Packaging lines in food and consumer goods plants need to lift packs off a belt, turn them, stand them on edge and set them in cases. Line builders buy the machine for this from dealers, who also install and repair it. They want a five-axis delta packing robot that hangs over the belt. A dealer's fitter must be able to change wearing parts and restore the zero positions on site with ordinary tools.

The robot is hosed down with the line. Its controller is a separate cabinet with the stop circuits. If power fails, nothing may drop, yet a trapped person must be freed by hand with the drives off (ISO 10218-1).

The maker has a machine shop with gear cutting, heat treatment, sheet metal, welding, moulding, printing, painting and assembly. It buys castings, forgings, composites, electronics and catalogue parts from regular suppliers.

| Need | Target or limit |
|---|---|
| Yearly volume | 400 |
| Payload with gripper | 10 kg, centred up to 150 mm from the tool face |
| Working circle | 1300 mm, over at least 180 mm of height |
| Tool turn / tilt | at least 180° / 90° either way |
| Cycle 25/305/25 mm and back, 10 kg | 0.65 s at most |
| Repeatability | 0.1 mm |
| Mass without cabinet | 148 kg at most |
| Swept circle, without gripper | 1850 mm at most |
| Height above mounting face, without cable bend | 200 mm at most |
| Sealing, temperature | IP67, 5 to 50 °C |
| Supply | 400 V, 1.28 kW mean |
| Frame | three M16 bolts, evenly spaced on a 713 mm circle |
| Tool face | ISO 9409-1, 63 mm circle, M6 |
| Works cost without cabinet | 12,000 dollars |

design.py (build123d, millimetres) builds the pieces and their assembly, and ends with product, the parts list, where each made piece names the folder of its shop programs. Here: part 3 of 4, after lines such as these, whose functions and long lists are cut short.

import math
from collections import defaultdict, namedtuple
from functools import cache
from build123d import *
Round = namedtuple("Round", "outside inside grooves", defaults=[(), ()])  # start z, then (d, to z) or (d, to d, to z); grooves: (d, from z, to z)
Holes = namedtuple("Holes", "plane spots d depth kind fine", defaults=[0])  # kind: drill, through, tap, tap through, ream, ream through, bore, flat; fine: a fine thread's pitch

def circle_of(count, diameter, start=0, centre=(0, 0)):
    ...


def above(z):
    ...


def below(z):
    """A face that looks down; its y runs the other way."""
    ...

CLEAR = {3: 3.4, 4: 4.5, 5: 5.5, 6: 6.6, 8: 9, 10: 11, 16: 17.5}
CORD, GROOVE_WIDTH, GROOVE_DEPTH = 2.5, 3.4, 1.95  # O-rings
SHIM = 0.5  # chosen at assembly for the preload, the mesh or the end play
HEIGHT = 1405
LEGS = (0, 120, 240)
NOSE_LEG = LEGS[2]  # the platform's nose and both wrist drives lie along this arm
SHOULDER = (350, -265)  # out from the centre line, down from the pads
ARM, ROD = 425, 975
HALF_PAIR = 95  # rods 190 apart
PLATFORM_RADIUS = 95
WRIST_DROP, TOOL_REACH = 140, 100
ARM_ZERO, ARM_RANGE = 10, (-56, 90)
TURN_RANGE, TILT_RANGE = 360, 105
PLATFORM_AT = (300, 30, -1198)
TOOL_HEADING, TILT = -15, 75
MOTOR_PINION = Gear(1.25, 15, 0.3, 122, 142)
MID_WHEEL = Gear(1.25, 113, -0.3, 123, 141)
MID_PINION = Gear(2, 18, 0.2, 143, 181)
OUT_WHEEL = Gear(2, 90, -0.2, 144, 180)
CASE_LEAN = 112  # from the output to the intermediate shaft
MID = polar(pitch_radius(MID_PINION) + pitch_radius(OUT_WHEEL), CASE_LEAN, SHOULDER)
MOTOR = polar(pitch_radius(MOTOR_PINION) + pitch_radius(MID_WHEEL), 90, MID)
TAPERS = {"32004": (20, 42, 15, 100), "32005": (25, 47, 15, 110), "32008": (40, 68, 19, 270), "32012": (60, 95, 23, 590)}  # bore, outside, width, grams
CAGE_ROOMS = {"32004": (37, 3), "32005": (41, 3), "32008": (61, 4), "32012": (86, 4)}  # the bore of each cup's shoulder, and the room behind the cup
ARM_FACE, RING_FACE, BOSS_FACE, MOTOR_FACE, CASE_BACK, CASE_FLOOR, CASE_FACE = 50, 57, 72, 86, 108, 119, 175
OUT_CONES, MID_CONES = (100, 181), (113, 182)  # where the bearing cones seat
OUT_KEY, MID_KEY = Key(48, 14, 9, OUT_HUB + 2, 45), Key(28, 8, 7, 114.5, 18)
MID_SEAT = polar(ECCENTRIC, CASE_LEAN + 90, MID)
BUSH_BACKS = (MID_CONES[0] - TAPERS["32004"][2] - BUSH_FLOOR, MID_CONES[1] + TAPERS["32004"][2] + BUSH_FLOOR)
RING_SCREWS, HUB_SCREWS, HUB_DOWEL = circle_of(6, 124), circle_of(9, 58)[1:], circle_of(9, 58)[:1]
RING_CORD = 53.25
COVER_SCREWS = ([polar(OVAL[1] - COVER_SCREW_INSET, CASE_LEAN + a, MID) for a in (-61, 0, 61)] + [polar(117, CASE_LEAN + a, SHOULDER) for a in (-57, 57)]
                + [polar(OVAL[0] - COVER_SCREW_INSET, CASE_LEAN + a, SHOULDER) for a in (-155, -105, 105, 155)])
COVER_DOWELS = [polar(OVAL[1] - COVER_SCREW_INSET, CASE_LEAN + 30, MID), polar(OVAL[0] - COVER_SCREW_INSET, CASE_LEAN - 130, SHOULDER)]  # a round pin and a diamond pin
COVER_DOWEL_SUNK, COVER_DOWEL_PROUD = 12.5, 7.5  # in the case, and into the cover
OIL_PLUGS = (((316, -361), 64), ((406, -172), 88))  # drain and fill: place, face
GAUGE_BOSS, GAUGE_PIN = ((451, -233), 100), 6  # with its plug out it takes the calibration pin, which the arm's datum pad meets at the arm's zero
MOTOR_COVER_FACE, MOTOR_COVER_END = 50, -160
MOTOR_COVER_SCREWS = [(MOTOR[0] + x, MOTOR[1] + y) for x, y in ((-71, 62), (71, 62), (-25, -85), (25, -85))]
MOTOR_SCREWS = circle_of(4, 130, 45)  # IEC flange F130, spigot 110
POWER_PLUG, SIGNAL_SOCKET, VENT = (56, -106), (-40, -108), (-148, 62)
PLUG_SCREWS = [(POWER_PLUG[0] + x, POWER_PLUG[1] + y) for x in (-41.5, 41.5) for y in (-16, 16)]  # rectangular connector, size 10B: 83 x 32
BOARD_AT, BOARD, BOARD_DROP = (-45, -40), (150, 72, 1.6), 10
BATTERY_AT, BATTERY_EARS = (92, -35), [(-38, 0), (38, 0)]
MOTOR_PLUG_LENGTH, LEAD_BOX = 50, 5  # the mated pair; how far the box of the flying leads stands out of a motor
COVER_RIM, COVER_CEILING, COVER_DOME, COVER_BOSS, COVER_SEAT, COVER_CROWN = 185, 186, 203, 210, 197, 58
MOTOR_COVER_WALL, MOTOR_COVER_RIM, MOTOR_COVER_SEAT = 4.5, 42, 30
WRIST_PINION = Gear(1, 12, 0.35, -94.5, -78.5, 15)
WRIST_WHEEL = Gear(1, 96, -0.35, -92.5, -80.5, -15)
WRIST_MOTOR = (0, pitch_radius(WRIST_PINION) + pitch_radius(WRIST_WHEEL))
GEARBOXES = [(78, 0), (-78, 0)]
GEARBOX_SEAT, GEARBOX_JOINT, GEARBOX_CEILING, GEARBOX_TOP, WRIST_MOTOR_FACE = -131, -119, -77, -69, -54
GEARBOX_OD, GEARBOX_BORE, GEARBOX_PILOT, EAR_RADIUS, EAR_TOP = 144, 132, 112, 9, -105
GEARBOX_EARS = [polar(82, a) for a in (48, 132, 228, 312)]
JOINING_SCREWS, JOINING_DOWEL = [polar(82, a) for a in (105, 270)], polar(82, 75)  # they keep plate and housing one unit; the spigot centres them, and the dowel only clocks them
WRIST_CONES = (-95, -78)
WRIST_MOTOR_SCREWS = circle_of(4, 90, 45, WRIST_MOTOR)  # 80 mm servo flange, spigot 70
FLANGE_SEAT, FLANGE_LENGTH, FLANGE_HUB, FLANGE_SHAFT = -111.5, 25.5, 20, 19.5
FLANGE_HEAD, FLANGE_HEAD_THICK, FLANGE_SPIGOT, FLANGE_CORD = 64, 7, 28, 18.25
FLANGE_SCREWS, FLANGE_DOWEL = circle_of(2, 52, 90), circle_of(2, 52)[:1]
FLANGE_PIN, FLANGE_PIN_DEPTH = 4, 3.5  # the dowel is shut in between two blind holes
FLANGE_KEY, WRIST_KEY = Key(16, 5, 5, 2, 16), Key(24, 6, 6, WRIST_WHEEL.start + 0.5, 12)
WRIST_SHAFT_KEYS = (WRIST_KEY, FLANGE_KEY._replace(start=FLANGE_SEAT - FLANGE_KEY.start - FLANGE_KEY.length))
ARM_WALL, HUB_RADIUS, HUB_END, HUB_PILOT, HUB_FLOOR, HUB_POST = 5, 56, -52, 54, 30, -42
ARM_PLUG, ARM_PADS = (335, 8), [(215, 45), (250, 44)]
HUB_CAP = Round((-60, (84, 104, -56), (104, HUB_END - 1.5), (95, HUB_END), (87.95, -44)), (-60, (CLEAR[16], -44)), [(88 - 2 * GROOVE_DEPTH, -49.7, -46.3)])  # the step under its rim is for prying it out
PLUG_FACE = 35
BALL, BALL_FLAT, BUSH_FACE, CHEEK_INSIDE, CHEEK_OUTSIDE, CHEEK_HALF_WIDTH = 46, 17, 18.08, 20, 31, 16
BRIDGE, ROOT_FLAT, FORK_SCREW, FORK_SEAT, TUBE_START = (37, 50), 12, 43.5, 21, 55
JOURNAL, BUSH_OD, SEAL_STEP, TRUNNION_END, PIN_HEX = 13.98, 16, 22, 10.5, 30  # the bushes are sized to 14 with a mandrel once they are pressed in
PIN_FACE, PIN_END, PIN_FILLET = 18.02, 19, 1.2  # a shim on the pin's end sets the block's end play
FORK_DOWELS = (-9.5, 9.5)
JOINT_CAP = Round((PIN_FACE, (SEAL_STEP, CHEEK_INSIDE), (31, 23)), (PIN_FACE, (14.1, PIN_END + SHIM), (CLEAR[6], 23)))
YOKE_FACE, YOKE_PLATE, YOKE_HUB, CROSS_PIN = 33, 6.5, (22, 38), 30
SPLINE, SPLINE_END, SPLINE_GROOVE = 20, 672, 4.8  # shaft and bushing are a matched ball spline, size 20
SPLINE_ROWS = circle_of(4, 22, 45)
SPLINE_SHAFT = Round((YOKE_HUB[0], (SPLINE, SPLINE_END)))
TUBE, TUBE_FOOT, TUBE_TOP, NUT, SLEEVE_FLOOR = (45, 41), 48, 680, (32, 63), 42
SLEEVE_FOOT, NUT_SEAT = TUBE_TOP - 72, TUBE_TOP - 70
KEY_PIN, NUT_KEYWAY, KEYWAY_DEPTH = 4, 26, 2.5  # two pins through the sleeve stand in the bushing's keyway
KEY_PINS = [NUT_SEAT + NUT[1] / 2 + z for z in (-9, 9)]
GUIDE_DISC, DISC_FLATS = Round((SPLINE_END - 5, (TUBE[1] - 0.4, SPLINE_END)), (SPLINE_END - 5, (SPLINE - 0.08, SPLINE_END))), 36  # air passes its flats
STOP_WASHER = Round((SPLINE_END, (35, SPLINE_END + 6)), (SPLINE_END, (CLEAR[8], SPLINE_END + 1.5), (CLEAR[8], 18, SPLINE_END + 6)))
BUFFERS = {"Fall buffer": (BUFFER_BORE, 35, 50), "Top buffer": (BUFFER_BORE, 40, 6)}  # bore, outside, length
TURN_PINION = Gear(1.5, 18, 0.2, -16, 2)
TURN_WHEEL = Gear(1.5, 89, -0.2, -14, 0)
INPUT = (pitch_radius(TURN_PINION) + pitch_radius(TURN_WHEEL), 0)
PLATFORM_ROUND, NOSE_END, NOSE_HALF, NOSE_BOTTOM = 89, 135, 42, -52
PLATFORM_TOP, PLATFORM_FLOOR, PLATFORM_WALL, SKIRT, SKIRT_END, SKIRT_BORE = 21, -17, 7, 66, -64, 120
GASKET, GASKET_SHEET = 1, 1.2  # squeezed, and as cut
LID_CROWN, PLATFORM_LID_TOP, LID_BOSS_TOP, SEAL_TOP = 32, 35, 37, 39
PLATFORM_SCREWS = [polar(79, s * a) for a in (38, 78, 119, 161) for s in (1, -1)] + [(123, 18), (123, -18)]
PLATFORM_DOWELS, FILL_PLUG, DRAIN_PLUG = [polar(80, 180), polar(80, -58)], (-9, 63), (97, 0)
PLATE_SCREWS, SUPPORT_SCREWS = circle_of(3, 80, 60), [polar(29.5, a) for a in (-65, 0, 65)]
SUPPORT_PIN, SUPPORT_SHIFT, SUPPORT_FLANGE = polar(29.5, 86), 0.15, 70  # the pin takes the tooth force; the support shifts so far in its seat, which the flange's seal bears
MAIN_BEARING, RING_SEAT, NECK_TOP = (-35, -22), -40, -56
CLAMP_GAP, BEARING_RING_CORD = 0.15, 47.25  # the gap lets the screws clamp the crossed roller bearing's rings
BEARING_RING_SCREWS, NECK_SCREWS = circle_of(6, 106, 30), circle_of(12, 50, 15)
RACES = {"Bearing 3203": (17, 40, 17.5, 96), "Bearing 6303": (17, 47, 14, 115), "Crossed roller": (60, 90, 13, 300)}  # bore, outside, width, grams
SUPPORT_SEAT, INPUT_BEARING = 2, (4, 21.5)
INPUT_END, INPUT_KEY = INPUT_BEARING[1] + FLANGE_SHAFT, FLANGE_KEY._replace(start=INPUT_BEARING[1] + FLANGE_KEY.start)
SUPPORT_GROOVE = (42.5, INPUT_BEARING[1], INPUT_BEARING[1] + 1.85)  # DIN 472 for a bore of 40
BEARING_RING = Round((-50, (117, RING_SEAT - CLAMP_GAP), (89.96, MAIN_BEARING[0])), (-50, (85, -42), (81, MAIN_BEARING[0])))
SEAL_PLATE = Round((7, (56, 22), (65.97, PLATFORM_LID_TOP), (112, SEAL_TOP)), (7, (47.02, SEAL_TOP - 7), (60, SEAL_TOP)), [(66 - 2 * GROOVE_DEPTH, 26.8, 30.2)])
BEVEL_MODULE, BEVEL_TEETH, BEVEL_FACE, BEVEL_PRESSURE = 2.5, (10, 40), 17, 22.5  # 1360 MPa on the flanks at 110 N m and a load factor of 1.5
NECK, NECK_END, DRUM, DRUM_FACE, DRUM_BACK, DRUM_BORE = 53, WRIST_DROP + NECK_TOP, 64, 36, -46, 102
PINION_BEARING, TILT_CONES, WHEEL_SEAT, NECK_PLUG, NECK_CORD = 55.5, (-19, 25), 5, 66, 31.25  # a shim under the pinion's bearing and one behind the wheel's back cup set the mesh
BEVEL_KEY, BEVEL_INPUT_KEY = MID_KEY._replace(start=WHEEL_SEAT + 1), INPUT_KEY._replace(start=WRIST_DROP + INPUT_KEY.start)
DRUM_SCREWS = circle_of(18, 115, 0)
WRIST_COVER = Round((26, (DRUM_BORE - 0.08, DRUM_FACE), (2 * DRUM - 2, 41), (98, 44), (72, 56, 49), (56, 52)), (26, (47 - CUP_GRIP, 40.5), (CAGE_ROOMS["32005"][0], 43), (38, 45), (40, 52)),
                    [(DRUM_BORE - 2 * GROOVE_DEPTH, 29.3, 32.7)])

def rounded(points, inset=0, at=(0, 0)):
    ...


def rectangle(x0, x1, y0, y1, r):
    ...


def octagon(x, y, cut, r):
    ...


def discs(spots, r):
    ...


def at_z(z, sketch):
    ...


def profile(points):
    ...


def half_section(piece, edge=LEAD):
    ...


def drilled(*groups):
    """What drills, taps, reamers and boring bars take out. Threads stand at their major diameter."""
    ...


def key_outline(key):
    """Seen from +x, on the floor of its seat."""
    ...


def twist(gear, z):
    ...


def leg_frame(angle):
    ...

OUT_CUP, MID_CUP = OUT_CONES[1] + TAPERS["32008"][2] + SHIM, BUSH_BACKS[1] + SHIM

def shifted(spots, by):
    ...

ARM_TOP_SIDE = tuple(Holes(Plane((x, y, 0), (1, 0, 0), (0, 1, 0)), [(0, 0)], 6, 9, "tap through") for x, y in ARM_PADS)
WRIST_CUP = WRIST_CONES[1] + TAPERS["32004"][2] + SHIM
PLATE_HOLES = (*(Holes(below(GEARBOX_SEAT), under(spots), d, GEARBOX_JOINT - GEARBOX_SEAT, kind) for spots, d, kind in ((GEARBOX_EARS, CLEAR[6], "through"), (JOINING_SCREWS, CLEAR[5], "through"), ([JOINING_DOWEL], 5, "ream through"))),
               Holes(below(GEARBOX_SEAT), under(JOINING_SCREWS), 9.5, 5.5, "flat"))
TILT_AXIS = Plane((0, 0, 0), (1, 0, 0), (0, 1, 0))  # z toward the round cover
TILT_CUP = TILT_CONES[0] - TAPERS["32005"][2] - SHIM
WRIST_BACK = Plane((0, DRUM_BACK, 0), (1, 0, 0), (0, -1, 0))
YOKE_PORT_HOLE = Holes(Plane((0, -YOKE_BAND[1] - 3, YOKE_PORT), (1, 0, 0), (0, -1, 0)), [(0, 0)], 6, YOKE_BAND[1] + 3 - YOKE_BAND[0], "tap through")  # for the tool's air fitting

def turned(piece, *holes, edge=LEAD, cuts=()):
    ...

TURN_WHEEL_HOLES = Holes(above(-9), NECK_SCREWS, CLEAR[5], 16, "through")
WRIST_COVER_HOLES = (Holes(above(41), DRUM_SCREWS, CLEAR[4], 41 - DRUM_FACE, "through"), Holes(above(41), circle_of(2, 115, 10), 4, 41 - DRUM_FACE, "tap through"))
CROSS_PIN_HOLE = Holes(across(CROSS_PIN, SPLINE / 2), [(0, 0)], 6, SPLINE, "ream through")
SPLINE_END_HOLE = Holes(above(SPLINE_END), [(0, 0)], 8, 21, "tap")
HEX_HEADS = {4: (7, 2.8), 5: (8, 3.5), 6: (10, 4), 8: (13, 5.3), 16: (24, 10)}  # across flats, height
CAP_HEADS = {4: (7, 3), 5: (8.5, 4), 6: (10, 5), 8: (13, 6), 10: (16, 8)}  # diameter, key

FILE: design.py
SCREWS = {"Gear cover screw": ("ISO4017", 8, 35), "Motor cover screw": ("ISO4017", 8, 35), "Motor screw": ("ISO4762", 8, 25), "Seal ring screw": ("ISO4762", 5, 20), "Hub screw": ("ISO4762", 10, 35),
          "Hub cap screw": ("ISO4017", 16, 35), "Pad screw": ("ISO4017", 6, 8), "Hood screw": ("ISO4017", 6, 25), "Gearbox screw": ("ISO4762", 6, 35), "Wrist motor screw": ("ISO4762", 5, 20),
          "Joining screw": ("ISO4762", 5, 16), "Shaft screw": ("ISO4017", 6, 20),
          "Flange screw": ("ISO4762", 5, 12), "Joint screw": ("ISO4017", 6, 16), "Fork screw": ("ISO4017", 6, 20), "Lid screw": ("ISO4017", 6, 30), "Plate screw": ("ISO4017", 5, 12),
          "Support screw": ("ISO4762", 5, 16), "Bearing ring screw": ("ISO4762", 4, 12), "Neck screw": ("ISO4762", 5, 60), "Drum screw": ("ISO4017", 4, 12), "Disc screw": ("ISO10642", 8, 25),
          "Connector screw": ("ISO4762", 4, 12), "Board screw": ("ISO7045", 3, 6), "Battery screw": ("ISO4762", 4, 8), "Earth screw": ("ISO4017", 6, 10)}
SCREW_CLASSES = {"Shaft screw": ("10.9", "blackened steel"), "Flange screw": ("A4-80", "stainless steel")}  # they carry the end stops' pull
DOWELS = {"Gear case dowel": (8, round(COVER_DOWEL_SUNK + COVER_DOWEL_PROUD)), "Fork dowel": (4, 32), "Lid dowel": (5, 14), "Cross pin": (6, 35), "Flange dowel": (FLANGE_PIN, 8), "Joining dowel": (5, 14), "Support pin": (5, 14), "Key pin": (KEY_PIN, 6)}
WASHERS = {"Washer M5": (5, 5.3, 10, 1), "Washer M6": (6, 6.4, 12, 1.6), "Washer M8": (8, 8.4, 16, 1.6)}
SHAFT_WASHER = (6.6, 22, 4)  # it bridges the flange's bore
KEYS = {f"Key {key.width}": key for key in (FLANGE_KEY, WRIST_KEY, MID_KEY, OUT_KEY)}
SEAL_WASHERS = {"Seal washer M6": (6.7, 10, 1), "Seal washer M16": (16.7, 24, 1.5)}  # bore, outside, thickness
BORE_CIRCLIP = (34.7, SUPPORT_GROOVE[0], 1.75)
LIP_SEALS = {"Output seal": (80, 110, 10), "Flange seal": (45, 60, 7), "Hollow shaft seal": (70, 85, 8), "Tilt seal": (25, 40, 7)}
O_RINGS = {"Seal ring O-ring": 2 * RING_CORD - CORD, "Motor O-ring": 60, "Wrist motor O-ring": 40, "Hub cap O-ring": 84, "Gearbox O-ring": 128, "Pilot O-ring": 108, "Neck O-ring": 2 * NECK_CORD - CORD, "Wrist cover O-ring": 98,
           "Bearing ring O-ring": 2 * BEARING_RING_CORD - CORD, "Seal plate O-ring": 62, "Flange O-ring": 2 * FLANGE_CORD - CORD}
SHIMS = {"Shim 14": (8, 14), "Shim 40": (34, 40), "Shim 50": (40, 50), **{f"Shim {TAPERS[size][1]}": (CAGE_ROOMS[size][0], TAPERS[size][1]) for size in ("32004", "32005", "32008")}}
OIL_PLUG_SIZES = {"Oil plug M12": (12, 1.5, 17, 3, 11), "Oil plug M10": (10, 1, 14, 3, 8), "Oil plug M8": (8, 1, 12, 3, 7)}  # thread, pitch, collar, its height, length
MAIN_MOTOR = dict(half=58, cut=106, waist=80, flange=12, length=180, spigot=(110, 3.5), screws=MOTOR_SCREWS, clear=CLEAR[8], rotor=(62, 95), shaft=(24, 35), socket=(12, 27), cord=31.25, rear=(92, 40))
SMALL_MOTOR = dict(half=40, cut=74, waist=54, flange=10, length=122, spigot=(70, 3), screws=circle_of(4, 90, 45), clear=CLEAR[5], rotor=(40, 55), shaft=(16, 22), socket=(8, 20), cord=21.25, rear=(50, 28))


def hexagon(af):
    with BuildSketch() as sketch:
        RegularPolygon(af / 2, 6, major_radius=False)
    return sketch.sketch


def make_screw(standard, d, length):
    with BuildPart() as screw:
        shank = [(0, -length), (d * 0.425, -length), (d / 2, -length + d * 0.075), (d / 2, 0)]
        if standard == "ISO4017":
            af, high = HEX_HEADS[d]
            revolve(profile(shank + [(af / 2, 0), (af * 0.6, af * 0.06), (af * 0.6, high - af * 0.06), (af / 2 - 0.1, high), (0, high)]), Axis.Z)
            extrude(hexagon(af), length + high, both=True, mode=Mode.INTERSECT)
        elif standard == "ISO4762":
            head, key = CAP_HEADS[d]
            revolve(profile(shank + [(head / 2, 0), (head / 2, 0.9 * d), (head / 2 - 0.09 * d, d), (0, d)]), Axis.Z)
            extrude(at_z(0.45 * d, hexagon(key)), d, mode=Mode.SUBTRACT)
        elif standard == "ISO10642":
            revolve(profile(shank[:-1] + [(d / 2, -0.62 * d), (1.12 * d, 0), (0, 0)]), Axis.Z)
            extrude(hexagon(CAP_HEADS[d][1] - 1), 0.44 * d, dir=(0, 0, -1), mode=Mode.SUBTRACT)
        else:
            revolve(profile(shank + [(2.8, 0), (2.8, 1.4), (1.9, 2.4), (0, 2.4)]), Axis.Z)
    return screw.part


def make_dowel(d, length):
    return turned(Round((0, (0.8 * d, d, 0.1 * d), (d, length - 0.1 * d), (d, 0.8 * d, length))), edge=0)


def make_diamond_pin(d, length):
    """Its shank is pressed in; its head is relieved along x, and locates along y only."""
    shank, head = d + 0.01, d - 0.01
    with BuildPart() as pin:
        revolve(half_section(Round((0, (0.8 * d, shank, 0.1 * d), (shank, length / 2), (head, length - 0.1 * d), (head, 0.8 * d, length))), 0), Axis.Z)
        with BuildSketch(above(length / 2)):
            Circle(d)
            Polygon((0.4 * d, 0), (0, 0.7 * d), (-0.4 * d, 0), (0, -0.7 * d), align=None, mode=Mode.SUBTRACT)
        extrude(amount=length / 2, mode=Mode.SUBTRACT)
    return pin.part


def make_ring(bore, outside, width):
    return turned(Round((0, (outside, width)), (0, (bore, width))), edge=0)


def make_key(key):
    """It lies along x, on z = 0."""
    with BuildPart() as part:
        with BuildSketch():
            SlotOverall(key.length, key.width)
        extrude(amount=key.height)
    return part.part


def make_shim(bore, outside):
    return make_ring(bore + 0.1, outside - 0.2, SHIM)


def make_circlip(bore, outside, width):
    with BuildPart() as clip:
        add(make_ring(bore, outside, width))
        with Locations((outside / 2, 0, 0)):
            Box(outside, bore / 6, 4 * width, mode=Mode.SUBTRACT)
    return clip.part


def make_o_ring(bore):
    with BuildPart() as ring:
        Torus((bore + CORD) / 2, CORD / 2)
    return ring.part


def make_cord(outline):
    """An O-ring as it lies in a groove that isn't round."""
    path = outline(0).wire()
    with BuildPart() as ring:
        with BuildSketch(Plane(path @ 0, z_dir=path % 0)):
            Circle(CORD / 2)
        sweep(path=path)
    return ring.part


def make_lip_seal(d, outside, width):
    """The open side, with the lip, is at z = width. Its rubber case is 0.25 over its bore."""
    r, rim = d / 2, (outside + 0.25) / 2
    with BuildPart() as seal:
        revolve(profile([(r + 0.6, 0), (rim, 0), (rim, width), (rim - 1.6, width), (rim - 1.6, 1.8), (r + 2.2, 1.8), (r + 2.6, width - 1), (r + 1, width - 1), (r - 0.3, width - 2.4), (r + 0.6, width - 4)]), Axis.Z)
    return seal.part


def make_face_seal():
    """Its bore is 3% under the step that it is stretched over."""
    bore = 0.97 * SEAL_STEP
    with BuildPart() as seal:
        revolve(profile([(bore / 2, 1.2), (12.2, 1.2), (14, -0.3), (15, -0.3), (15, 3), (bore / 2, 3)]), Axis.Z)
    return seal.part


def make_joint_bush():
    return turned(Round((-7, (BUSH_OD + 0.04, 0), (SEAL_STEP - 0.2, 1)), (-7, (14, 0), (14, 16, 1))), edge=0.2)


def make_taper_cone(size):
    """The inner ring with its rollers; its back is at z = 0."""
    d, outside, width, _ = TAPERS[size]
    rise = outside - d
    return turned(Round((0, (d + 0.45 * rise, 3), (d + 0.86 * rise - 0.06, d + 0.62 * rise - 0.06, width)), (0, (d, width))))


def make_taper_cup(size):
    d, outside, width, _ = TAPERS[size]
    return turned(Round((3, (outside, width)), (3, (d + 0.86 * (outside - d), d + 0.62 * (outside - d), width))), edge=0.3)


def make_race(d, outside, width, inner):
    """One ring of a ball or crossed roller bearing; the rolling row is drawn with the inner one."""
    split_at, row, play = (d + outside) / 2, (outside - d) / 4, 0.06 * (not inner)
    track = (0, (split_at + play, width * 0.25), (split_at + play, split_at + row + play, width * 0.5), (split_at + row + play, split_at + play, width * 0.75), (split_at + play, width))
    return turned(Round(track, (0, (d, width))) if inner else Round((0, (outside, width)), track), edge=0.3)


def make_servo_case(half, cut, waist, flange, length, spigot, screws, clear, rotor, shaft, socket, cord, rear):
    """Stator, brake and resolver in their case; the flange's face is z = 0, and its two flying leads leave along -x."""
    with BuildPart() as case:
        extrude(rounded(octagon(half, half, cut, 3)), flange, dir=(0, 0, -1))
        extrude(rounded(octagon(half - 1, half - 1, waist, 6)), length, dir=(0, 0, -1))
        extrude(at_z(-length, discs([(0, 0)], rear[0] / 2)), rear[1], dir=(0, 0, -1))
        extrude(discs([(0, 0)], spigot[0] / 2 - 0.01), spigot[1], dir=(0, 0, 1))
        extrude(at_z(-6, rounded(rectangle(-half - LEAD_BOX, -half + 2, -24, 24, 3))), 24, dir=(0, 0, -1))
        revolve(half_section(Round((-length - 10, (shaft[0] + 0.06, -20.1 - rotor[1]), (rotor[0] + 1.2, -19.9), (shaft[0] + 0.06, spigot[1]))), 0), Axis.Z, mode=Mode.SUBTRACT)
        extrude(at_z(spigot[1], discs([(0, 0)], cord + GROOVE_WIDTH / 2) - discs([(0, 0)], cord - GROOVE_WIDTH / 2)), GROOVE_DEPTH - 0.1, dir=(0, 0, -1), mode=Mode.SUBTRACT)
        add(drilled(Holes(above(0), screws, clear, flange, "through")), mode=Mode.SUBTRACT)
    return case.part


def make_servo_rotor(length, rotor, shaft, socket, **_):
    return turned(Round((-length - 9, (shaft[0], -20 - rotor[1]), (rotor[0], -20), (shaft[0], shaft[1])), (-length - 9, (0, shaft[1] - socket[1]), (socket[0], shaft[1]))))


def yoke_ears(plane, foot):
    with BuildPart() as ears:
        with BuildSketch(plane.offset(12), plane.offset(-20)):
            with BuildLine():
                Polyline((9, 0), (10, foot), (-10, foot), (-9, 0))
                ThreePointArc((-9, 0), (0, -math.copysign(9, foot)), (9, 0))
            make_face()
        extrude(amount=8)
        extrude(at_z(-50, discs([(0, 0)], 20.6)), 100, mode=Mode.INTERSECT)
        extrude(plane * discs([(0, 0)], 5.02), 18.05, both=True, mode=Mode.SUBTRACT)
    return ears.part


def make_flange_yoke():
    top = YOKE_PLATE - YOKE_FACE
    with BuildPart() as yoke:
        revolve(half_section(Round((-YOKE_FACE, (FLANGE_HEAD, top)), (-YOKE_FACE, (FLANGE_SPIGOT + 0.02, 3 - YOKE_FACE), (0, top)))), Axis.Z)
        extrude(at_z(top - 0.5, rounded(rectangle(-13, 13, -9.5, 9.5, 0))), 3.5, dir=(0, 0, 1))
        add(yoke_ears(Plane.YZ, top - 0.5))
        add(drilled(Holes(above(top), FLANGE_SCREWS, CLEAR[5], YOKE_PLATE, "through"), Holes(below(-YOKE_FACE), FLANGE_DOWEL, FLANGE_PIN + 0.04, 5, "flat")), mode=Mode.SUBTRACT)
    return yoke.part


def make_hub_yoke():
    with BuildPart() as yoke:
        revolve(half_section(Round((YOKE_HUB[0], (34, 41.4, YOKE_HUB[0] + 4), (41.4, YOKE_HUB[1])), (YOKE_HUB[0], (SPLINE + 0.02, YOKE_HUB[1])))), Axis.Z)
        add(yoke_ears(Plane.XZ, YOKE_HUB[0] + 5))
        extrude(Plane.YZ * discs([(0, CROSS_PIN)], 2.99), 25, both=True, mode=Mode.SUBTRACT)
    return yoke.part


def make_joint_cross():
    with BuildPart() as cross:
        Box(15, 15, 14)
        for plane in (Plane.YZ, Plane.XZ):
            extrude(plane * discs([(0, 0)], 6.5), 11.95, both=True)
            extrude(plane * discs([(0, 0)], 5), 18, both=True)
    return cross.part


def make_grooved_shaft():
    with BuildPart() as shaft:
        revolve(half_section(SPLINE_SHAFT), Axis.Z)
        extrude(discs(SPLINE_ROWS, SPLINE_GROOVE / 2), SPLINE_END, mode=Mode.SUBTRACT)
        add(drilled(CROSS_PIN_HOLE, SPLINE_END_HOLE), mode=Mode.SUBTRACT)
    return shaft.part


def make_spline_ring(outside, length, play):
    """A ball bushing or its wiper: four rows reach into the shaft's grooves."""
    with BuildPart() as ring:
        with BuildSketch():
            Circle(outside / 2)
            Circle(SPLINE / 2 + play, mode=Mode.SUBTRACT)
            with Locations(*SPLINE_ROWS):
                Circle(SPLINE_GROOVE / 2 - play)
        extrude(amount=length)
    return ring.part


def make_ball_bushing():
    with BuildPart() as bushing:
        add(make_spline_ring(NUT[0] + 0.03, NUT[1], 0.03))
        with BuildSketch(Plane.YZ.offset(NUT[0] / 2 - KEYWAY_DEPTH)):
            with Locations((0, NUT[1] / 2)):
                SlotOverall(NUT_KEYWAY, KEY_PIN + 0.02, rotation=90)
        extrude(amount=2 * KEYWAY_DEPTH, mode=Mode.SUBTRACT)
    return bushing.part


def make_oil_plug(d, pitch, collar, high, length):
    with BuildPart() as plug:
        revolve(half_section(Round((-length, (d, 0), (collar, high)))), Axis.Z)
        extrude(at_z(-1, hexagon(d / 2)), high + 1, mode=Mode.SUBTRACT)
    return plug.part


def make_power_connector():
    with BuildPart() as connector:
        extrude(rounded(rectangle(-46.5, 46.5, -21.5, 21.5, 4)), 5, dir=(0, 0, 1))
        extrude(rounded(rectangle(-36, 36, -21, 21, 5)), 29, dir=(0, 0, 1))
        loft([at_z(29, rounded(rectangle(-36.5, 36.5, -21.5, 21.5, 5))), at_z(82, rounded(rectangle(-35, 35, -21, 21, 6))), at_z(103, rounded(rectangle(-24, 24, -21, 21, 9)))], ruled=True)
        extrude(Plane.XZ * discs([(-20, 36), (20, 36)], 2.5), 25, both=True)
        extrude(rounded(rectangle(-30, 30, -15, 15, 2)), 22, dir=(0, 0, -1))
        add(drilled(Holes(above(5), shifted(PLUG_SCREWS, (-POWER_PLUG[0], -POWER_PLUG[1])), CLEAR[4], 5, "through"), Holes(above(103), [(0, 0)], 32, 12, "flat")), mode=Mode.SUBTRACT)
    return connector.part


def make_cable_gland():
    with BuildPart() as gland:
        revolve(half_section(Round((-9, (32, 0), (35, 14), (38, 26), (34, 24, 31), (22, 52)), (-9, (19, 52)))), Axis.Z)
        extrude(hexagon(38), 6)
        extrude(at_z(16, hexagon(38)), 7)
        Cylinder(9.5, 120, mode=Mode.SUBTRACT)
    return gland.part


def make_signal_socket():
    with BuildPart() as socket:
        revolve(half_section(Round((-18, (16, -12), (20, 0), (26, 14), (23, 24)), (-18, (0, 10), (19, 24)))), Axis.Z)
        extrude(hexagon(27), 5)
    return socket.part


def make_vent_plug():
    with BuildPart() as vent:
        revolve(half_section(Round((-10, (12, 0), (13, 11), (17, 20), (17, 13, 22)), (-10, (5, 10), (0, 22)))), Axis.Z)
        extrude(hexagon(17), 6)
    return vent.part


def make_release_button():
    """The panel's face is z = 0, and the cap looks along z."""
    return turned(Round((-46, (21, -24), (22, 0), (40, 7), (36, 33, 13), (33, 22, 16))))


def make_button_nut():
    with BuildPart() as nut:
        extrude(hexagon(28), 5)
        Cylinder(11, 20, mode=Mode.SUBTRACT)
    return nut.part


def make_motor_plug():
    """Its lead enters at z = 0; one corner of its nose is cut for a key."""
    with BuildPart() as plug:
        extrude(rounded(rectangle(-10, 10, -10, 10, 1.5)), 22, dir=(0, 0, 1))
        extrude(at_z(22, plug_nose(0)), 12, dir=(0, 0, 1))
        extrude(at_z(12, rounded(rectangle(9, 13, -3, 3, 0))), 6, dir=(0, 0, 1))
        extrude(at_z(12, rounded(rectangle(11.5, 13, -3, 3, 0))), 20, dir=(0, 0, 1))
    return plug.part


def plug_nose(grow):
    return rounded([(8, 4, 0), (4, 8, 0), (-8, 8, 0), (-8, -8, 0), (8, -8, 0)], -grow)


def make_motor_socket():
    with BuildPart() as socket:
        extrude(at_z(22, rounded(rectangle(-10, 10, -10, 10, 1.5))), MOTOR_PLUG_LENGTH - 22, dir=(0, 0, 1))
        extrude(at_z(22, plug_nose(0.1)), 12.5, dir=(0, 0, 1), mode=Mode.SUBTRACT)
        extrude(at_z(26, rounded(rectangle(9, 11.4, -3, 3, 0))), 3, dir=(0, 0, 1))
    return socket.part


def make_standoff():
    with BuildPart() as post:
        extrude(hexagon(5.5), BOARD_DROP)
        extrude(discs([(0, 0)], 1.5), 6, dir=(0, 0, -1))
        add(drilled(Holes(above(BOARD_DROP), [(0, 0)], 3, 6.5, "flat")), mode=Mode.SUBTRACT)
    return post.part


def make_battery():
    with BuildPart() as battery:
        extrude(rounded(rectangle(-44, 44, -10, 10, 4)), 2, dir=(0, 0, 1))
        extrude(rounded(rectangle(-31, 31, -19, 19, 6)), 20, dir=(0, 0, 1))
        add(drilled(Holes(above(2), BATTERY_EARS, CLEAR[4], 2, "through")), mode=Mode.SUBTRACT)
    return battery.part


# ---- Layout: where each copy lies, what it moves with, and when it goes in
PLACES, BODIES, JOINS, JOINTS, LOOPS, COUPLES, DRIVES, STOPS = defaultdict(list), defaultdict(list, base=[]), [], [], [], [], [], []
FLIP, UP = Rot(180, 0, 0), Vector(0, 0, 1)
CEILING = Pos(0, 0, HEIGHT)
BASE_AT = CEILING * Rot(0, 0, NOSE_LEG)
PLATFORM = CEILING * Pos(*PLATFORM_AT) * Rot(0, 0, NOSE_LEG)
WRIST = CEILING * Pos(*PLATFORM_AT) * Pos(0, 0, -WRIST_DROP) * Rot(0, 0, TOOL_HEADING)
YOKE = WRIST * Rot(0, -TILT, 0)


def z_of(at):
    return Plane(at).z_dir


def numbers(vector):
    return [round(v, 5) for v in vector]


def frame(origin, z, x):
    return Plane(origin, x, z).location


def on(at, spots, z=0, flip=False):
    return [at * Pos(*spot, z) * (FLIP if flip else Pos()) for spot in spots]


def place(piece, body, at):
    PLACES[piece].append(at)
    BODIES[body].append(f"{piece}-{len(PLACES[piece])}")
    return BODIES[body][-1]


def put(steps, names, way=None, travel=0, **more):
    steps.append({"put": names, **({"from": numbers(way * math.copysign(1, travel)), "travel": abs(travel)} if travel else {}), **more})


def fit(steps, piece, body, at, travel=0, into=None, join="press"):
    """Puts one copy, or several alike, in along their own z, from below if travel is negative."""
    spots = at if isinstance(at, list) else [at]
    names = [place(piece, body, spot) for spot in spots]
    put(steps, names, z_of(spots[0]), travel)
    JOINS.extend([name, into, join] for name in names if into)
    return names[0]


def group(steps, name, built, way=None, travel=0, **more):
    steps.append({"group": name, "steps": built})
    put(steps, ["@" + name], way, travel, **more)


def bearing(steps, name, inner, outer, at, travel, shaft=None, housing=None):
    rings = [place(f"{name} inner ring", inner, at), place(f"{name} outer ring", outer, at)]
    put(steps, rings, z_of(at), travel)
    JOINS.extend([ring, seat, "press"] for ring, seat in zip(rings, (shaft, housing)) if seat)
    return rings


def cone(steps, size, body, at, travel, shaft):
    fit(steps, f"Bearing {size} inner ring", body, at, travel, shaft)


def cup(steps, size, body, at, travel, seat=None):
    """A taper bearing's cup goes into its seat apart from its cone; at is where its cone stands."""
    fit(steps, f"Bearing {size} outer ring", body, at, -travel, seat)


def parallel_key(steps, key, body, at, lowered=0):
    """It is laid in sideways; inside a housing it is first lowered beside its shaft."""
    seat = at * frame(key_outline(key).face().center(), (1, 0, 0), UP)
    way = {"path": [numbers(z_of(seat) * key.height), numbers(UP * lowered)]} if lowered else {"way": z_of(seat), "travel": 12}
    put(steps, [place(f"Key {key.width}", body, seat)], **way)

def hinge(name, parent, child, at, **more):
    JOINTS.append({"name": name, "type": "hinge", "on": parent, "moves": child, "at": numbers(at.position), "axis": numbers(z_of(at)), **more})


def loop(one, other, at):
    """A pin in two bushes."""
    LOOPS.extend({"between": [one, other], "at": numbers((at * Pos(0, 0, z)).position), "axis": numbers(z_of(at))} for z in (-JOURNAL, JOURNAL))


def couple(follows, drive, ratio, follower, driver):
    COUPLES.append({"follows": follows, "drive": drive, "ratio": ratio, "between": [follower, driver]})


def meshed(angle, gear, other, toward):
    """How the other gear stands when this one stands at angle."""
    return toward + 180 + 180 / other.teeth - (angle - toward) * gear.teeth / other.teeth


def nearest_tooth(angle, teeth, wanted):
    return angle + round((wanted - angle) * teeth / 360) * 360 / teeth


def arm_angle(leg, platform_at=PLATFORM_AT):
    """How far below level that leg's arm stands, for the platform's place."""
    u, v, z = (Rot(0, 0, -leg) * Pos(*platform_at)).position
    out, down = u + PLATFORM_RADIUS - SHOULDER[0], SHOULDER[1] - z
    reach = math.hypot(out, down)
    return math.degrees(math.atan2(down, out) - math.acos((ARM**2 + reach**2 + v**2 - ROD**2) / (2 * ARM * reach)))


def arm_frame(leg):
    return CEILING * leg_frame(leg) * Pos(*SHOULDER) * Rot(0, 0, -arm_angle(leg))


def servo(steps, kind, pinion, body, at, pinion_at, cord):
    """A motor with its pinion and O-ring, ready to go in."""
    motor, rotor = place(f"{kind} motor", "base", at), place(f"{kind} motor rotor", body, at)
    put(steps, [motor, rotor])
    spigot = (MAIN_MOTOR if kind == "Main" else SMALL_MOTOR)["spigot"][1]
    fit(steps, cord, "base", at * Pos(0, 0, spigot + 0.1 - GROOVE_DEPTH / 2), 40)
    name = place(pinion, body, pinion_at)
    put(steps, [name], z_of(at), 30)
    JOINS.append([name, rotor, "press"])
    return motor, rotor, name


def main_drive(order, n, leg):
    """Gear train, covers and motor of one shoulder."""
    case, arm, mid, rotor = CEILING * leg_frame(leg), f"arm {n}", f"intermediate {n}", f"rotor {n}"
    way, out_at = z_of(case), arm_frame(leg)
    spin = meshed(-arm_angle(leg), OUT_WHEEL, MID_PINION, CASE_LEAN)
    mid_at, motor_at = case * Pos(*MID) * Rot(0, 0, spin), case * Pos(*MOTOR)
    cones, bush_at = [mid_at * Pos(0, 0, MID_CONES[0]) * FLIP, mid_at * Pos(0, 0, MID_CONES[1])], case * Pos(*MID_SEAT) * Rot(0, 0, CASE_LEAN + 90)
    side, train, ring, lid, hub = [], [], [], [], case * Pos(*SHOULDER)
    bush = fit(order, "Eccentric bush", "base", bush_at * Pos(0, 0, BUSH_BACKS[0]), 85, "Base-1")
    cup(order, "32004", "base", cones[0], 85, bush)
    pinion = fit(side, "Intermediate shaft", mid, mid_at)
    parallel_key(side, MID_KEY, mid, mid_at)
    first_wheel = fit(side, "Intermediate wheel", mid, mid_at, -45, pinion)
    for seat in cones:
        cone(side, "32004", mid, seat, 20, pinion)
    shaft = fit(train, "Output shaft", arm, out_at)
    cone(train, "32012", arm, out_at * Pos(0, 0, OUT_CONES[0]) * FLIP, -130, shaft)
    fit(train, "Output spacer", arm, out_at, 110)
    parallel_key(train, OUT_KEY, arm, out_at)
    wheel = fit(train, "Output wheel", arm, out_at, 75, shaft)
    cone(train, "32008", arm, out_at * Pos(0, 0, OUT_CONES[1]), 25, shaft)
    # Neither finished shaft passes the other endwise: they are slid into mesh on the bench and go in together from the cover's side, held by their ends
    group(train, f"intermediate shaft {n}", side, Plane(case * Rot(0, 0, CASE_LEAN)).x_dir, 60)
    group(order, f"gear train {n}", train, way, 130)
    cup(order, "32012", "base", out_at * Pos(0, 0, OUT_CONES[0]) * FLIP, -52)
    fit(order, "Seal ring O-ring", "base", hub * Pos(0, 0, BOSS_FACE + GROOVE_DEPTH / 2), -30)
    seat = fit(ring, "Seal ring", "base", hub)
    fit(ring, "Output seal", "base", hub * Pos(0, 0, RING_FACE), -12, seat)
    group(order, f"seal ring {n}", ring, way, -30)
    fit(order, "Seal ring screw", "base", on(hub, RING_SCREWS, RING_FACE + 5.5, True), 28)
    for pin, spot in zip(("Gear case dowel", "Diamond pin"), COVER_DOWELS):
        fit(order, pin, "base", case * frame((*spot, CASE_FACE - COVER_DOWEL_SUNK), UP, Vector(COVER_DOWELS[1]) - Vector(COVER_DOWELS[0])), 15, "Base-1")
    cover = fit(lid, "Gear cover", "base", case)
    fit(lid, "Gear cover O-ring", "base", case * Pos(0, 0, CASE_FACE + GROOVE_DEPTH / 2), -5)
    fit(lid, "Shim 68", "base", case * Pos(*SHOULDER, OUT_CUP - SHIM), -32)
    cup(lid, "32008", "base", out_at * Pos(0, 0, OUT_CONES[1]), 30, cover)
    fit(lid, "Shim 50", "base", case * Pos(*MID_SEAT, BUSH_BACKS[1]), -30)
    bush = fit(lid, "Eccentric bush", "base", bush_at * Pos(0, 0, BUSH_BACKS[1]) * FLIP, 30, cover)
    cup(lid, "32004", "base", cones[1], 28, bush)
    group(order, f"gear cover {n}", lid, way, 32)
    fit(order, "Gear cover screw", "base", on(case, COVER_SCREWS, COVER_SEAT), 40)
    unit = []
    motor, rotor_name, motor_pinion = servo(unit, "Main", "Motor pinion", rotor, motor_at * Pos(0, 0, MOTOR_FACE), motor_at * Rot(0, 0, meshed(spin, MID_WHEEL, MOTOR_PINION, 90)), "Motor O-ring")
    group(order, f"motor {n}", unit, way, -100)
    fit(order, "Motor screw", "base", on(motor_at, MOTOR_SCREWS, MOTOR_FACE - MAIN_MOTOR["flange"], True), 30)
    for spot, face in OIL_PLUGS:
        fit(order, "Oil plug M12", "base", on(case, [spot], face, True), 14)
    fit(order, "Oil plug M8", "base", on(case, GAUGE_BOSS[:1], GAUGE_BOSS[1], True), 10)
    hood = []
    fit(hood, "Motor cover", "base", case)
    fit(hood, "Motor cover O-ring", "base", case * Pos(0, 0, MOTOR_COVER_FACE - GROOVE_DEPTH / 2), 5)
    group(order, f"motor cover {n}", hood, way, -190)
    fit(order, "Washer M8", "base", on(case, MOTOR_COVER_SCREWS, MOTOR_COVER_SEAT, True), 5)
    fit(order, "Motor cover screw", "base", on(case, MOTOR_COVER_SCREWS, MOTOR_COVER_SEAT - WASHERS["Washer M8"][3], True), 38)
    zero = ARM_ZERO - arm_angle(leg)
    hinge(f"axis {n}", "base", arm, out_at * FLIP, range=[round(zero + end, 2) for end in ARM_RANGE])
    hinge(mid, "base", mid, mid_at * Pos(0, 0, MID_PINION.start) * FLIP)
    hinge(rotor, "base", rotor, motor_at * FLIP)
    couple(mid, f"axis {n}", -OUT_WHEEL.teeth / MID_PINION.teeth, pinion, wheel)
    couple(rotor, mid, -MID_WHEEL.teeth / MOTOR_PINION.teeth, motor_pinion, first_wheel)
    DRIVES.append({"joint": f"axis {n}", "by": [motor, rotor_name], "rated": 340, "peak": 670, "speed": 600, "brake": True})
    return shaft


def joint_centres(leg, side):
    """The elbow's and the platform's joint of one rod, and the way that their pins point."""
    pin = z_of(arm_frame(leg)) * side
    return (arm_frame(leg) * Pos(ARM, 0, side * HALF_PAIR)).position, (CEILING * Pos(*PLATFORM_AT) * Rot(0, 0, leg) * Pos(PLATFORM_RADIUS, 0, 0)).position + pin * HALF_PAIR, pin


def joint_frame(leg, side, end):
    """At the elbow (0) or platform (1): z along the pin, x along the trunnions."""
    *centres, pin = joint_centres(leg, side)
    return frame(centres[end], pin, pin.cross(centres[1] - centres[0]))


def rod_name(leg, side):
    return f"{LEGS.index(leg) + 1}{'a' if side > 0 else 'b'}"


def joint_block(steps, owner, leg, side, end):
    """Pin, centre block and cap on an arm or on the platform."""
    at, body = joint_frame(leg, side, end), f"{('upper', 'lower')[end]} block {rod_name(leg, side)}"
    fit(steps, "Joint pin", owner, at, 28)
    fit(steps, "Joint seal", owner, at * FLIP * Pos(0, 0, BALL_FLAT), -45)
    block, cap = [], []
    ball = fit(block, "Centre block", body, at)
    for turn in (Pos(), FLIP, Rot(0, 90, 0), Rot(0, -90, 0)):
        fit(block, "Joint bush", body, at * turn * Pos(0, 0, BALL_FLAT), 9, ball)
    group(steps, body, block, z_of(at), 40)
    fit(steps, "Shim 14", owner, at * Pos(0, 0, PIN_END), 5)
    fit(cap, "Joint cap", owner, at)
    fit(cap, "Joint seal", owner, at * Pos(0, 0, BALL_FLAT), -5)
    group(steps, "cap of " + body, cap, z_of(at), 6)
    fit(steps, "Joint screw", owner, at * Pos(0, 0, JOINT_CAP.outside[-1][1]), 18)


def upper_arm(order, n, leg, shaft):
    at, body, arm, cap = arm_frame(leg), f"arm {n}", [], []
    casting = fit(arm, "Upper arm", body, at)
    for side in (1, -1):
        fit(arm, "Arm plug", body, on(at, [ARM_PLUG], side * PLUG_FACE, side < 0), 8, casting)
        joint_block(arm, body, leg, side, 0)
    pads = [at * holes.plane.location for holes in ARM_TOP_SIDE]
    fit(arm, "Seal washer M6", body, pads, 5)
    fit(arm, "Pad screw", body, [pad * Pos(0, 0, SEAL_WASHERS["Seal washer M6"][2]) for pad in pads], 10)
    fit(order, "Gear case dowel", body, on(at, HUB_DOWEL, ARM_FACE - 9.5), -14, shaft)
    group(order, f"upper arm {n}", arm, z_of(at), -14)
    fit(order, "Hub screw", body, on(at, HUB_SCREWS, HUB_FLOOR, True), 120)
    fit(cap, "Hub cap", body, at)
    put(cap, [place("Hub cap O-ring", body, at * Pos(0, 0, -48))], in_place="opened")
    group(order, f"hub cap {n}", cap, z_of(at), -10)
    seat = at * Pos(0, 0, HUB_CAP.outside[0]) * FLIP
    fit(order, "Seal washer M16", body, seat, 5)
    fit(order, "Hub cap screw", body, seat * Pos(0, 0, SEAL_WASHERS["Seal washer M16"][2]), 38)


@cache
def input_frames():
    """The platform's spur and bevel pinions as they stand in mesh, their keys about the way that the telescopes lean."""
    lean = math.degrees(math.atan2(PLATFORM_AT[1], PLATFORM_AT[0]))
    spur = NOSE_LEG + meshed(TOOL_HEADING - NOSE_LEG, TURN_WHEEL, TURN_PINION, 0)
    bevel = TOOL_HEADING + 90 + (TILT - 90 + 180 / BEVEL_TEETH[1]) * BEVEL_TEETH[1] / BEVEL_TEETH[0]
    return [Pos((PLATFORM * Pos(*spot)).position) * Rot(0, 0, nearest_tooth(angle, count, lean)) for spot, angle, count in ((INPUT, spur, TURN_PINION.teeth), ((0, 0), bevel, BEVEL_TEETH[0]))]


def telescope_frames(k):
    """Flange yoke, cross and hub yoke at the base, then at the platform; both joints are in phase."""
    top = (BASE_AT * Pos(*GEARBOXES[k], FLANGE_SEAT - FLANGE_LENGTH - YOKE_FACE)).position
    foot = (input_frames()[k] * Pos(0, 0, INPUT_BEARING[1] + FLANGE_LENGTH + YOKE_FACE)).position
    along, flange_pin = (top - foot).normalized(), Plane(input_frames()[k]).x_dir
    hub_pin = along.cross(flange_pin)
    return [[frame(centre, UP * way, flange_pin), frame(centre, flange_pin.cross(hub_pin) * way, flange_pin), frame(centre, along * way, hub_pin.cross(along))] for centre, way in ((top, -1), (foot, 1))]


def universal_joint(steps, frames, bodies, way, travel):
    names = [place(piece, body, at) for piece, body, at in zip(("Flange yoke", "Joint cross", "Hub yoke"), bodies, frames)]
    put(steps, names, way, travel)
    return names[2]


def drive_flange(steps, body, yoke_at, pressed_on=None):
    """The flange under a universal joint, with the dowel that carries its torque and the O-ring that shuts in its bore."""
    at, built = yoke_at * Pos(0, 0, -YOKE_FACE - FLANGE_LENGTH), []
    flange = fit(built, "Drive flange", body, at, into=pressed_on)
    fit(built, "Flange dowel", body, on(at, FLANGE_DOWEL, FLANGE_LENGTH - FLANGE_PIN_DEPTH), 12, flange)
    group(steps, "flange of " + body, built, z_of(at), 36)
    fit(steps, "Shaft washer", body, at * Pos(0, 0, FLANGE_HUB), 10)
    fit(steps, "Shaft screw", body, at * Pos(0, 0, FLANGE_HUB + SHAFT_WASHER[2]), 24)
    fit(steps, "Flange O-ring", body, at * Pos(0, 0, FLANGE_LENGTH - GROOVE_DEPTH / 2), 6)


def flange_screws(steps, body, at):
    fit(steps, "Flange screw", body, on(at, FLANGE_SCREWS, YOKE_PLATE - YOKE_FACE), 14)


def upper_gearbox(order, k):
    n, at, unit, shaft, housing, motor_unit = k + 4, BASE_AT * Pos(*GEARBOXES[k]), [], [], [], []
    output, rotor, joint = f"output {n}", f"rotor {n}", telescope_frames(k)[0]
    shaft_at = frame(at.position, UP, Plane(joint[0]).x_dir)
    cones = [shaft_at * Pos(0, 0, WRIST_CONES[0]) * FLIP, shaft_at * Pos(0, 0, WRIST_CONES[1])]
    plate = fit(unit, "Gearbox plate", "base", at)
    put(unit, [place("Gearbox O-ring", "base", at * Pos(0, 0, -113))], in_place="opened")
    put(unit, [place("Pilot O-ring", "base", at * Pos(0, 0, -139))], in_place="opened")
    fit(unit, "Joining dowel", "base", on(at, [JOINING_DOWEL], GEARBOX_JOINT - 8), 24, plate)
    cup(unit, "32004", "base", cones[0], 15, plate)
    spindle = fit(shaft, "Gearbox shaft", output, shaft_at)
    parallel_key(shaft, WRIST_SHAFT_KEYS[0], output, shaft_at)
    wheel = fit(shaft, "Helical wheel", output, shaft_at, 32, spindle)
    for seat, travel in zip(cones, (45, 18)):
        cone(shaft, "32004", output, seat, travel, spindle)
    parallel_key(shaft, WRIST_SHAFT_KEYS[1], output, shaft_at)
    group(unit, f"gearbox shaft {n}", shaft, UP, 42)
    # The flange is pressed on while the shaft's upper end is still free to stand on the anvil
    fit(unit, "Flange seal", "base", at * Pos(0, 0, -126.5), -24, plate)
    drive_flange(unit, output, joint[0], spindle)
    casting = fit(housing, "Gearbox housing", "base", at)
    fit(housing, "Shim 42", "base", at * Pos(0, 0, WRIST_CUP - SHIM), -60)
    cup(housing, "32004", "base", cones[1], 60, casting)
    group(unit, f"gearbox housing {n}", housing, UP, 60)
    fit(unit, "Joining screw", "base", on(at, JOINING_SCREWS, GEARBOX_SEAT + PLATE_HOLES[-1].depth, True), 36)
    motor_at = at * Pos(*WRIST_MOTOR)
    spin = meshed(Plane(at).x_dir.get_signed_angle(Plane(shaft_at).x_dir, UP), WRIST_WHEEL, WRIST_PINION, 90) - twist(WRIST_PINION, WRIST_WHEEL.start)
    motor, rotor_name, pinion = servo(motor_unit, "Wrist", "Helical pinion", rotor, motor_at * Pos(0, 0, WRIST_MOTOR_FACE) * Rot(0, 0, 90) * FLIP, motor_at * Rot(0, 0, spin), "Wrist motor O-ring")
    group(unit, f"motor {n}", motor_unit, UP, 45, lead=round(360 / twist(WRIST_PINION, WRIST_PINION.start + 1), 2), at=numbers(motor_at.position))
    fit(unit, "Wrist motor screw", "base", on(at, WRIST_MOTOR_SCREWS, WRIST_MOTOR_FACE + SMALL_MOTOR["flange"]), 24)
    hub = universal_joint(unit, joint, (output, f"upper cross {n}", f"shaft {n}"), UP, -8)
    flange_screws(unit, output, joint[0])
    group(order, f"upper gearbox {n}", unit, path=[[0, 0, 40], numbers(Plane(at).x_dir * (-8, 0)[k] + UP), [0, 0, 190]])
    fit(order, "Gearbox screw", "base", on(at, GEARBOX_EARS, EAR_TOP), 40)
    hinge(output, "base", output, at * Pos(0, 0, WRIST_WHEEL.start))
    hinge(rotor, "base", rotor, motor_at)
    couple(rotor, output, -WRIST_WHEEL.teeth / WRIST_PINION.teeth, pinion, wheel)
    DRIVES.append({"joint": f"axis {n}", "by": [motor, rotor_name], "rated": (85, 68)[k], "peak": (120, 110)[k], "speed": 750, "brake": True, **({"with": "axis 4"} if k else {})})
    return hub


def telescope(order, k, upper_hub):
    n, (upper_joint, lower_joint), unit = k + 4, telescope_frames(k), []
    (top_flange, _, top), (foot_flange, _, foot) = upper_joint, lower_joint
    shaft, tube, lower = f"shaft {n}", f"tube {n}", ("pinion 4", "pinion 5")[k]
    nut = place("Ball bushing", tube, foot * Pos(0, 0, NUT_SEAT))
    spline = place("Grooved shaft", shaft, top)
    put(unit, [spline, nut])
    holder = fit(unit, "Bushing sleeve", tube, foot, -420, nut)
    fit(unit, "Key pin", tube, [foot * Pos(NUT[0] / 2 - KEYWAY_DEPTH, 0, z) * Rot(0, 90, 0) for z in KEY_PINS], 10, holder)
    fit(unit, "Shaft wiper", tube, foot * Pos(0, 0, NUT_SEAT + NUT[1]), 420, holder)
    top_buffer = fit(unit, "Top buffer", shaft, top * Pos(0, 0, YOKE_HUB[1]), -25, spline)
    buffer_at = GUIDE_DISC.outside[0] - BUFFERS["Fall buffer"][2]
    buffer = fit(unit, "Fall buffer", shaft, top * Pos(0, 0, buffer_at), 58, spline)
    fit(unit, "Guide disc", shaft, top, 8, spline)
    fit(unit, "Stop washer", shaft, top, 5)
    fit(unit, "Disc screw", shaft, top * Pos(0, 0, STOP_WASHER.outside[-1][1]), 28)
    pipe = fit(unit, "Telescope tube", tube, foot * Pos(0, 0, TUBE_FOOT), -420, holder, "glue")
    stub = fit(unit, "Tube sleeve", tube, foot, -28, pipe, "glue")
    hub = universal_joint(unit, lower_joint, (lower, f"lower cross {n}", tube), z_of(foot), -18)
    pin = Pos(-DOWELS["Cross pin"][1] / 2, 0, CROSS_PIN) * Rot(0, 90, 0)
    fit(unit, "Cross pin", tube, foot * pin, 42, hub)
    group(order, f"telescope {n}", unit, z_of(top), 20)
    fit(order, "Cross pin", shaft, top * pin, 42, upper_hub)
    length = (top.position - foot.position).length
    ends = [round(end - length, 2) for end in (YOKE_HUB[1] + BUFFERS["Top buffer"][2] + TUBE_TOP, buffer_at + SLEEVE_FOOT)]
    hinge(f"upper cross {n}", f"output {n}", f"upper cross {n}", top_flange * Rot(0, 90, 0))
    hinge(shaft, f"upper cross {n}", shaft, top * Rot(90, 0, 0))
    JOINTS.append({"name": tube, "type": "slide", "on": shaft, "moves": tube, "at": numbers((foot * Pos(0, 0, NUT_SEAT)).position), "axis": numbers(z_of(top)), "range": ends})
    hinge(f"lower cross {n}", tube, f"lower cross {n}", foot * Rot(90, 0, 0))
    loop(f"lower cross {n}", lower, foot_flange * Rot(0, 90, 0))
    STOPS.extend([{"joint": tube, "at": ends[0], "between": [holder, top_buffer]}, {"joint": tube, "at": ends[1], "between": [holder, buffer]}])


def wrist():
    steps, shaft, pinion, cover = [], [], [], []
    drum_at, shaft_at = WRIST * TILT_AXIS.location, YOKE * TILT_AXIS.location
    housing = fit(steps, "Wrist housing", "wrist", WRIST)
    fit(steps, "Tilt seal", "wrist", drum_at * Pos(0, 0, DRUM_BACK), -10, housing)
    fit(steps, "Oil plug M8", "wrist", WRIST * WRIST_BACK.location * Pos(0, NECK_PLUG, 4), 12)
    cones = [shaft_at * Pos(0, 0, TILT_CONES[0]) * FLIP, shaft_at * Pos(0, 0, TILT_CONES[1])]
    fit(steps, "Shim 47", "wrist", drum_at * Pos(0, 0, TILT_CUP), 90)
    cup(steps, "32005", "wrist", cones[0], 90, housing)
    spindle = fit(shaft, "Tilt shaft", "yoke", shaft_at)
    parallel_key(shaft, BEVEL_KEY, "yoke", shaft_at)
    wheel = fit(shaft, "Bevel wheel", "yoke", shaft_at, 60, spindle)
    for seat in cones:
        cone(shaft, "32005", "yoke", seat, 48, spindle)
    group(steps, "tilt shaft", shaft, z_of(drum_at), 120)
    lid = fit(cover, "Wrist cover", "wrist", drum_at)
    fit(cover, "Tilt seal", "wrist", drum_at * Pos(0, 0, WRIST_COVER.outside[-1][1]) * FLIP, -10, lid)
    fit(cover, "Shim 47", "wrist", drum_at * Pos(0, 0, TILT_CONES[1] + TAPERS["32005"][2]), -16)
    cup(cover, "32005", "wrist", cones[1], 16, lid)
    put(cover, [place("Wrist cover O-ring", "wrist", drum_at * Pos(0, 0, 31))], in_place="opened")
    group(steps, "wrist cover", cover, z_of(drum_at), 40)
    fit(steps, "Drum screw", "wrist", on(drum_at, DRUM_SCREWS, WRIST_COVER_HOLES[0].plane.origin.Z), 14)
    fit(steps, "Shim 40", "wrist", WRIST * Pos(0, 0, PINION_BEARING - SHIM), 32)
    bevel = fit(pinion, "Bevel pinion", "pinion 5", input_frames()[1] * Pos(0, 0, -WRIST_DROP))
    bearing(pinion, "Bearing 3203", "pinion 5", "wrist", WRIST * Pos(0, 0, PINION_BEARING), 136, bevel)
    group(steps, "bevel pinion", pinion, UP, 55)
    fit(steps, "Shim 40", "wrist", WRIST * Pos(0, 0, PINION_BEARING + RACES["Bearing 3203"][2]), 120)
    fit(steps, "Swing yoke", "yoke", YOKE, -45)
    for turn in (Pos(), FLIP):
        fit(steps, "Tilt cap", "yoke", shaft_at * turn, 36)
    fit(steps, "Pad screw", "yoke", YOKE * YOKE_PORT_HOLE.plane.location, 10)
    fit(steps, "Neck O-ring", "wrist", WRIST * Pos(0, 0, NECK_END - GROOVE_DEPTH / 2), 110)
    hinge("axis 4", "platform", "wrist", WRIST * Pos(0, 0, NECK_END), range=[-TURN_RANGE - TOOL_HEADING, TURN_RANGE - TOOL_HEADING])
    hinge("axis 5", "wrist", "yoke", drum_at * FLIP, range=[-TILT_RANGE - TILT, TILT_RANGE - TILT])
    hinge("pinion 5", "wrist", "pinion 5", WRIST * Pos(0, 0, PINION_BEARING))
    couple("pinion 5", "axis 5", BEVEL_TEETH[1] / BEVEL_TEETH[0], bevel, wheel)
    return steps, bevel

def platform():
    steps, hollow, support, lid, plate = [], [], [], [], []
    turning, offset = WRIST * Pos(0, 0, WRIST_DROP), PLATFORM * Pos(*INPUT)
    housing = fit(steps, "Platform housing", "platform", PLATFORM)
    ring = fit(hollow, "Bearing ring", "platform", PLATFORM)
    fit(hollow, "Hollow shaft seal", "platform", PLATFORM * Pos(0, 0, BEARING_RING.outside[0]), -10, ring)
    fit(hollow, "Bearing ring O-ring", "platform", PLATFORM * Pos(0, 0, RING_SEAT - (CLAMP_GAP + GROOVE_DEPTH) / 2), 10)
    shaft = fit(hollow, "Hollow shaft", "wrist", turning, -30)
    bearing(hollow, "Crossed roller", "wrist", "platform", turning * Pos(0, 0, MAIN_BEARING[0]), 14, shaft)
    group(steps, "hollow shaft", hollow, UP, -45)
    fit(steps, "Bearing ring screw", "platform", on(PLATFORM, BEARING_RING_SCREWS, BEARING_RING.outside[0] + 4.5, True), 26)
    wheel = fit(steps, "Spur wheel", "wrist", turning, 50)
    head, bevel = wrist()
    group(steps, "wrist", head, UP, -120)
    fit(steps, "Neck screw", "wrist", on(turning, NECK_SCREWS, TURN_WHEEL_HOLES.plane.origin.Z), 65)
    holder = fit(support, "Pinion support", "platform", offset)
    fit(support, "Needle bearing", "platform", offset * Pos(0, 0, -31), -15, holder)
    pinion = fit(support, "Spur pinion", "pinion 4", input_frames()[0], 55)
    bearing(support, "Bearing 3203", "pinion 4", "platform", offset * Pos(0, 0, INPUT_BEARING[0]), 45, pinion, holder)
    fit(support, "Bore circlip", "platform", offset * Pos(0, 0, SUPPORT_GROOVE[1]), 30)
    fit(support, "Support pin", "platform", on(offset, [SUPPORT_PIN], SUPPORT_SEAT - 5), 32, holder)
    group(steps, "spur pinion", support, UP, 56)
    fit(steps, "Support screw", "platform", on(offset, SUPPORT_SCREWS, SUPPORT_SEAT + 8), 30)
    fit(steps, "Pinion spacer", "pinion 5", WRIST, 110)
    bearing(steps, "Bearing 6303", "pinion 5", "platform", PLATFORM * Pos(0, 0, INPUT_BEARING[1] - RACES["Bearing 6303"][2]), 45, bevel)
    for k, at in enumerate(input_frames()):
        parallel_key(steps, INPUT_KEY, f"pinion {k + 4}", at, 40)
    fit(steps, "Lid dowel", "platform", on(PLATFORM, PLATFORM_DOWELS, PLATFORM_TOP - 8.8), 12, housing)
    fit(steps, "Platform gasket", "platform", PLATFORM * Pos(0, 0, PLATFORM_TOP + (GASKET - GASKET_SHEET) / 2), 32)
    cover = fit(lid, "Platform lid", "platform", PLATFORM)
    fit(lid, "Flange seal", "platform", offset * Pos(0, 0, SEAL_TOP) * FLIP, -10, cover)
    group(steps, "platform lid", lid, UP, 30)
    fit(steps, "Washer M6", "platform", on(PLATFORM, PLATFORM_SCREWS, LID_BOSS_TOP), 5)
    fit(steps, "Lid screw", "platform", on(PLATFORM, PLATFORM_SCREWS, LID_BOSS_TOP + WASHERS["Washer M6"][3]), 32)
    carrier = fit(plate, "Seal plate", "platform", PLATFORM)
    put(plate, [place("Seal plate O-ring", "platform", PLATFORM * Pos(0, 0, sum(SEAL_PLATE.grooves[0][1:]) / 2))], in_place="opened")
    fit(plate, "Flange seal", "platform", PLATFORM * Pos(0, 0, SEAL_TOP) * FLIP, -10, carrier)
    group(steps, "seal plate", plate, UP, 45)
    fit(steps, "Washer M5", "platform", on(PLATFORM, PLATE_SCREWS, SEAL_TOP), 5)
    fit(steps, "Plate screw", "platform", on(PLATFORM, PLATE_SCREWS, SEAL_TOP + WASHERS["Washer M5"][3]), 14)
    for k in (0, 1):
        drive_flange(steps, f"pinion {k + 4}", telescope_frames(k)[1][0])
    fit(steps, "Oil plug M10", "platform", on(PLATFORM, [FILL_PLUG], SEAL_TOP), 10)
    fit(steps, "Oil plug M10", "platform", on(PLATFORM, [DRAIN_PLUG], NOSE_BOTTOM - 3, True), 10)
    hinge("pinion 4", "platform", "pinion 4", offset)
    couple("pinion 4", "axis 4", -TURN_WHEEL.teeth / TURN_PINION.teeth, pinion, wheel)
    return steps


def rod(order, leg, side):
    name, blocks = rod_name(leg, side), [joint_frame(leg, side, end) for end in (0, 1)]
    body, way = f"rod {name}", Plane(blocks[0]).x_dir
    way *= math.copysign(1, way.Z)
    forks = [frame(blocks[end].position, blocks[1 - end].position - blocks[end].position, way) for end in (0, 1)]
    built = []
    tube = fit(built, "Rod tube", body, forks[0] * Pos(0, 0, TUBE_START))
    for fork in forks:
        root = fit(built, "Fork root", body, fork, -40, tube, "glue")
        fit(built, "Fork dowel", body, [fork * Pos(-DOWELS["Fork dowel"][1] / 2, y, FORK_SCREW) * Rot(0, 90, 0) for y in FORK_DOWELS], 32, root)
    for half, turn in enumerate((Pos(), Rot(0, 0, 180))):
        if half:
            group(order, body, built, way, -120)
        for end, fork in enumerate(forks):
            cheek = []
            fit(cheek, "Fork cheek", body, fork * turn)
            fit(cheek, "Joint seal", body, fork * turn * Rot(0, 90, 0) * Pos(0, 0, BALL_FLAT), -12)
            group(order, f"cheek {name} {end + 1}.{half + 1}", cheek, path=[numbers(way * (12 - 24 * half)), numbers(z_of(fork) * 250)])
    for half, turn in enumerate((Pos(), Rot(0, 0, 180))):
        for fork in forks:
            for piece, seat, lift in (("Washer M6", FORK_SEAT, 14), ("Fork screw", FORK_SEAT + WASHERS["Washer M6"][3], 22)):
                put(order, [place(piece, body, fork * turn * Pos(seat, 0, FORK_SCREW) * Rot(0, 90, 0))], path=[numbers(way * lift * (1 - 2 * half)), numbers(z_of(fork) * 250)])
    upper, lower = f"upper block {name}", f"lower block {name}"
    hinge(upper, f"arm {name[0]}", upper, blocks[0])
    hinge(body, upper, body, blocks[0] * Rot(0, 90, 0))
    hinge(lower, body, lower, blocks[1] * Rot(0, 90, 0))
    if name == "1a":
        hinge("platform", lower, "platform", blocks[1])
    else:
        loop(lower, "platform", blocks[1])
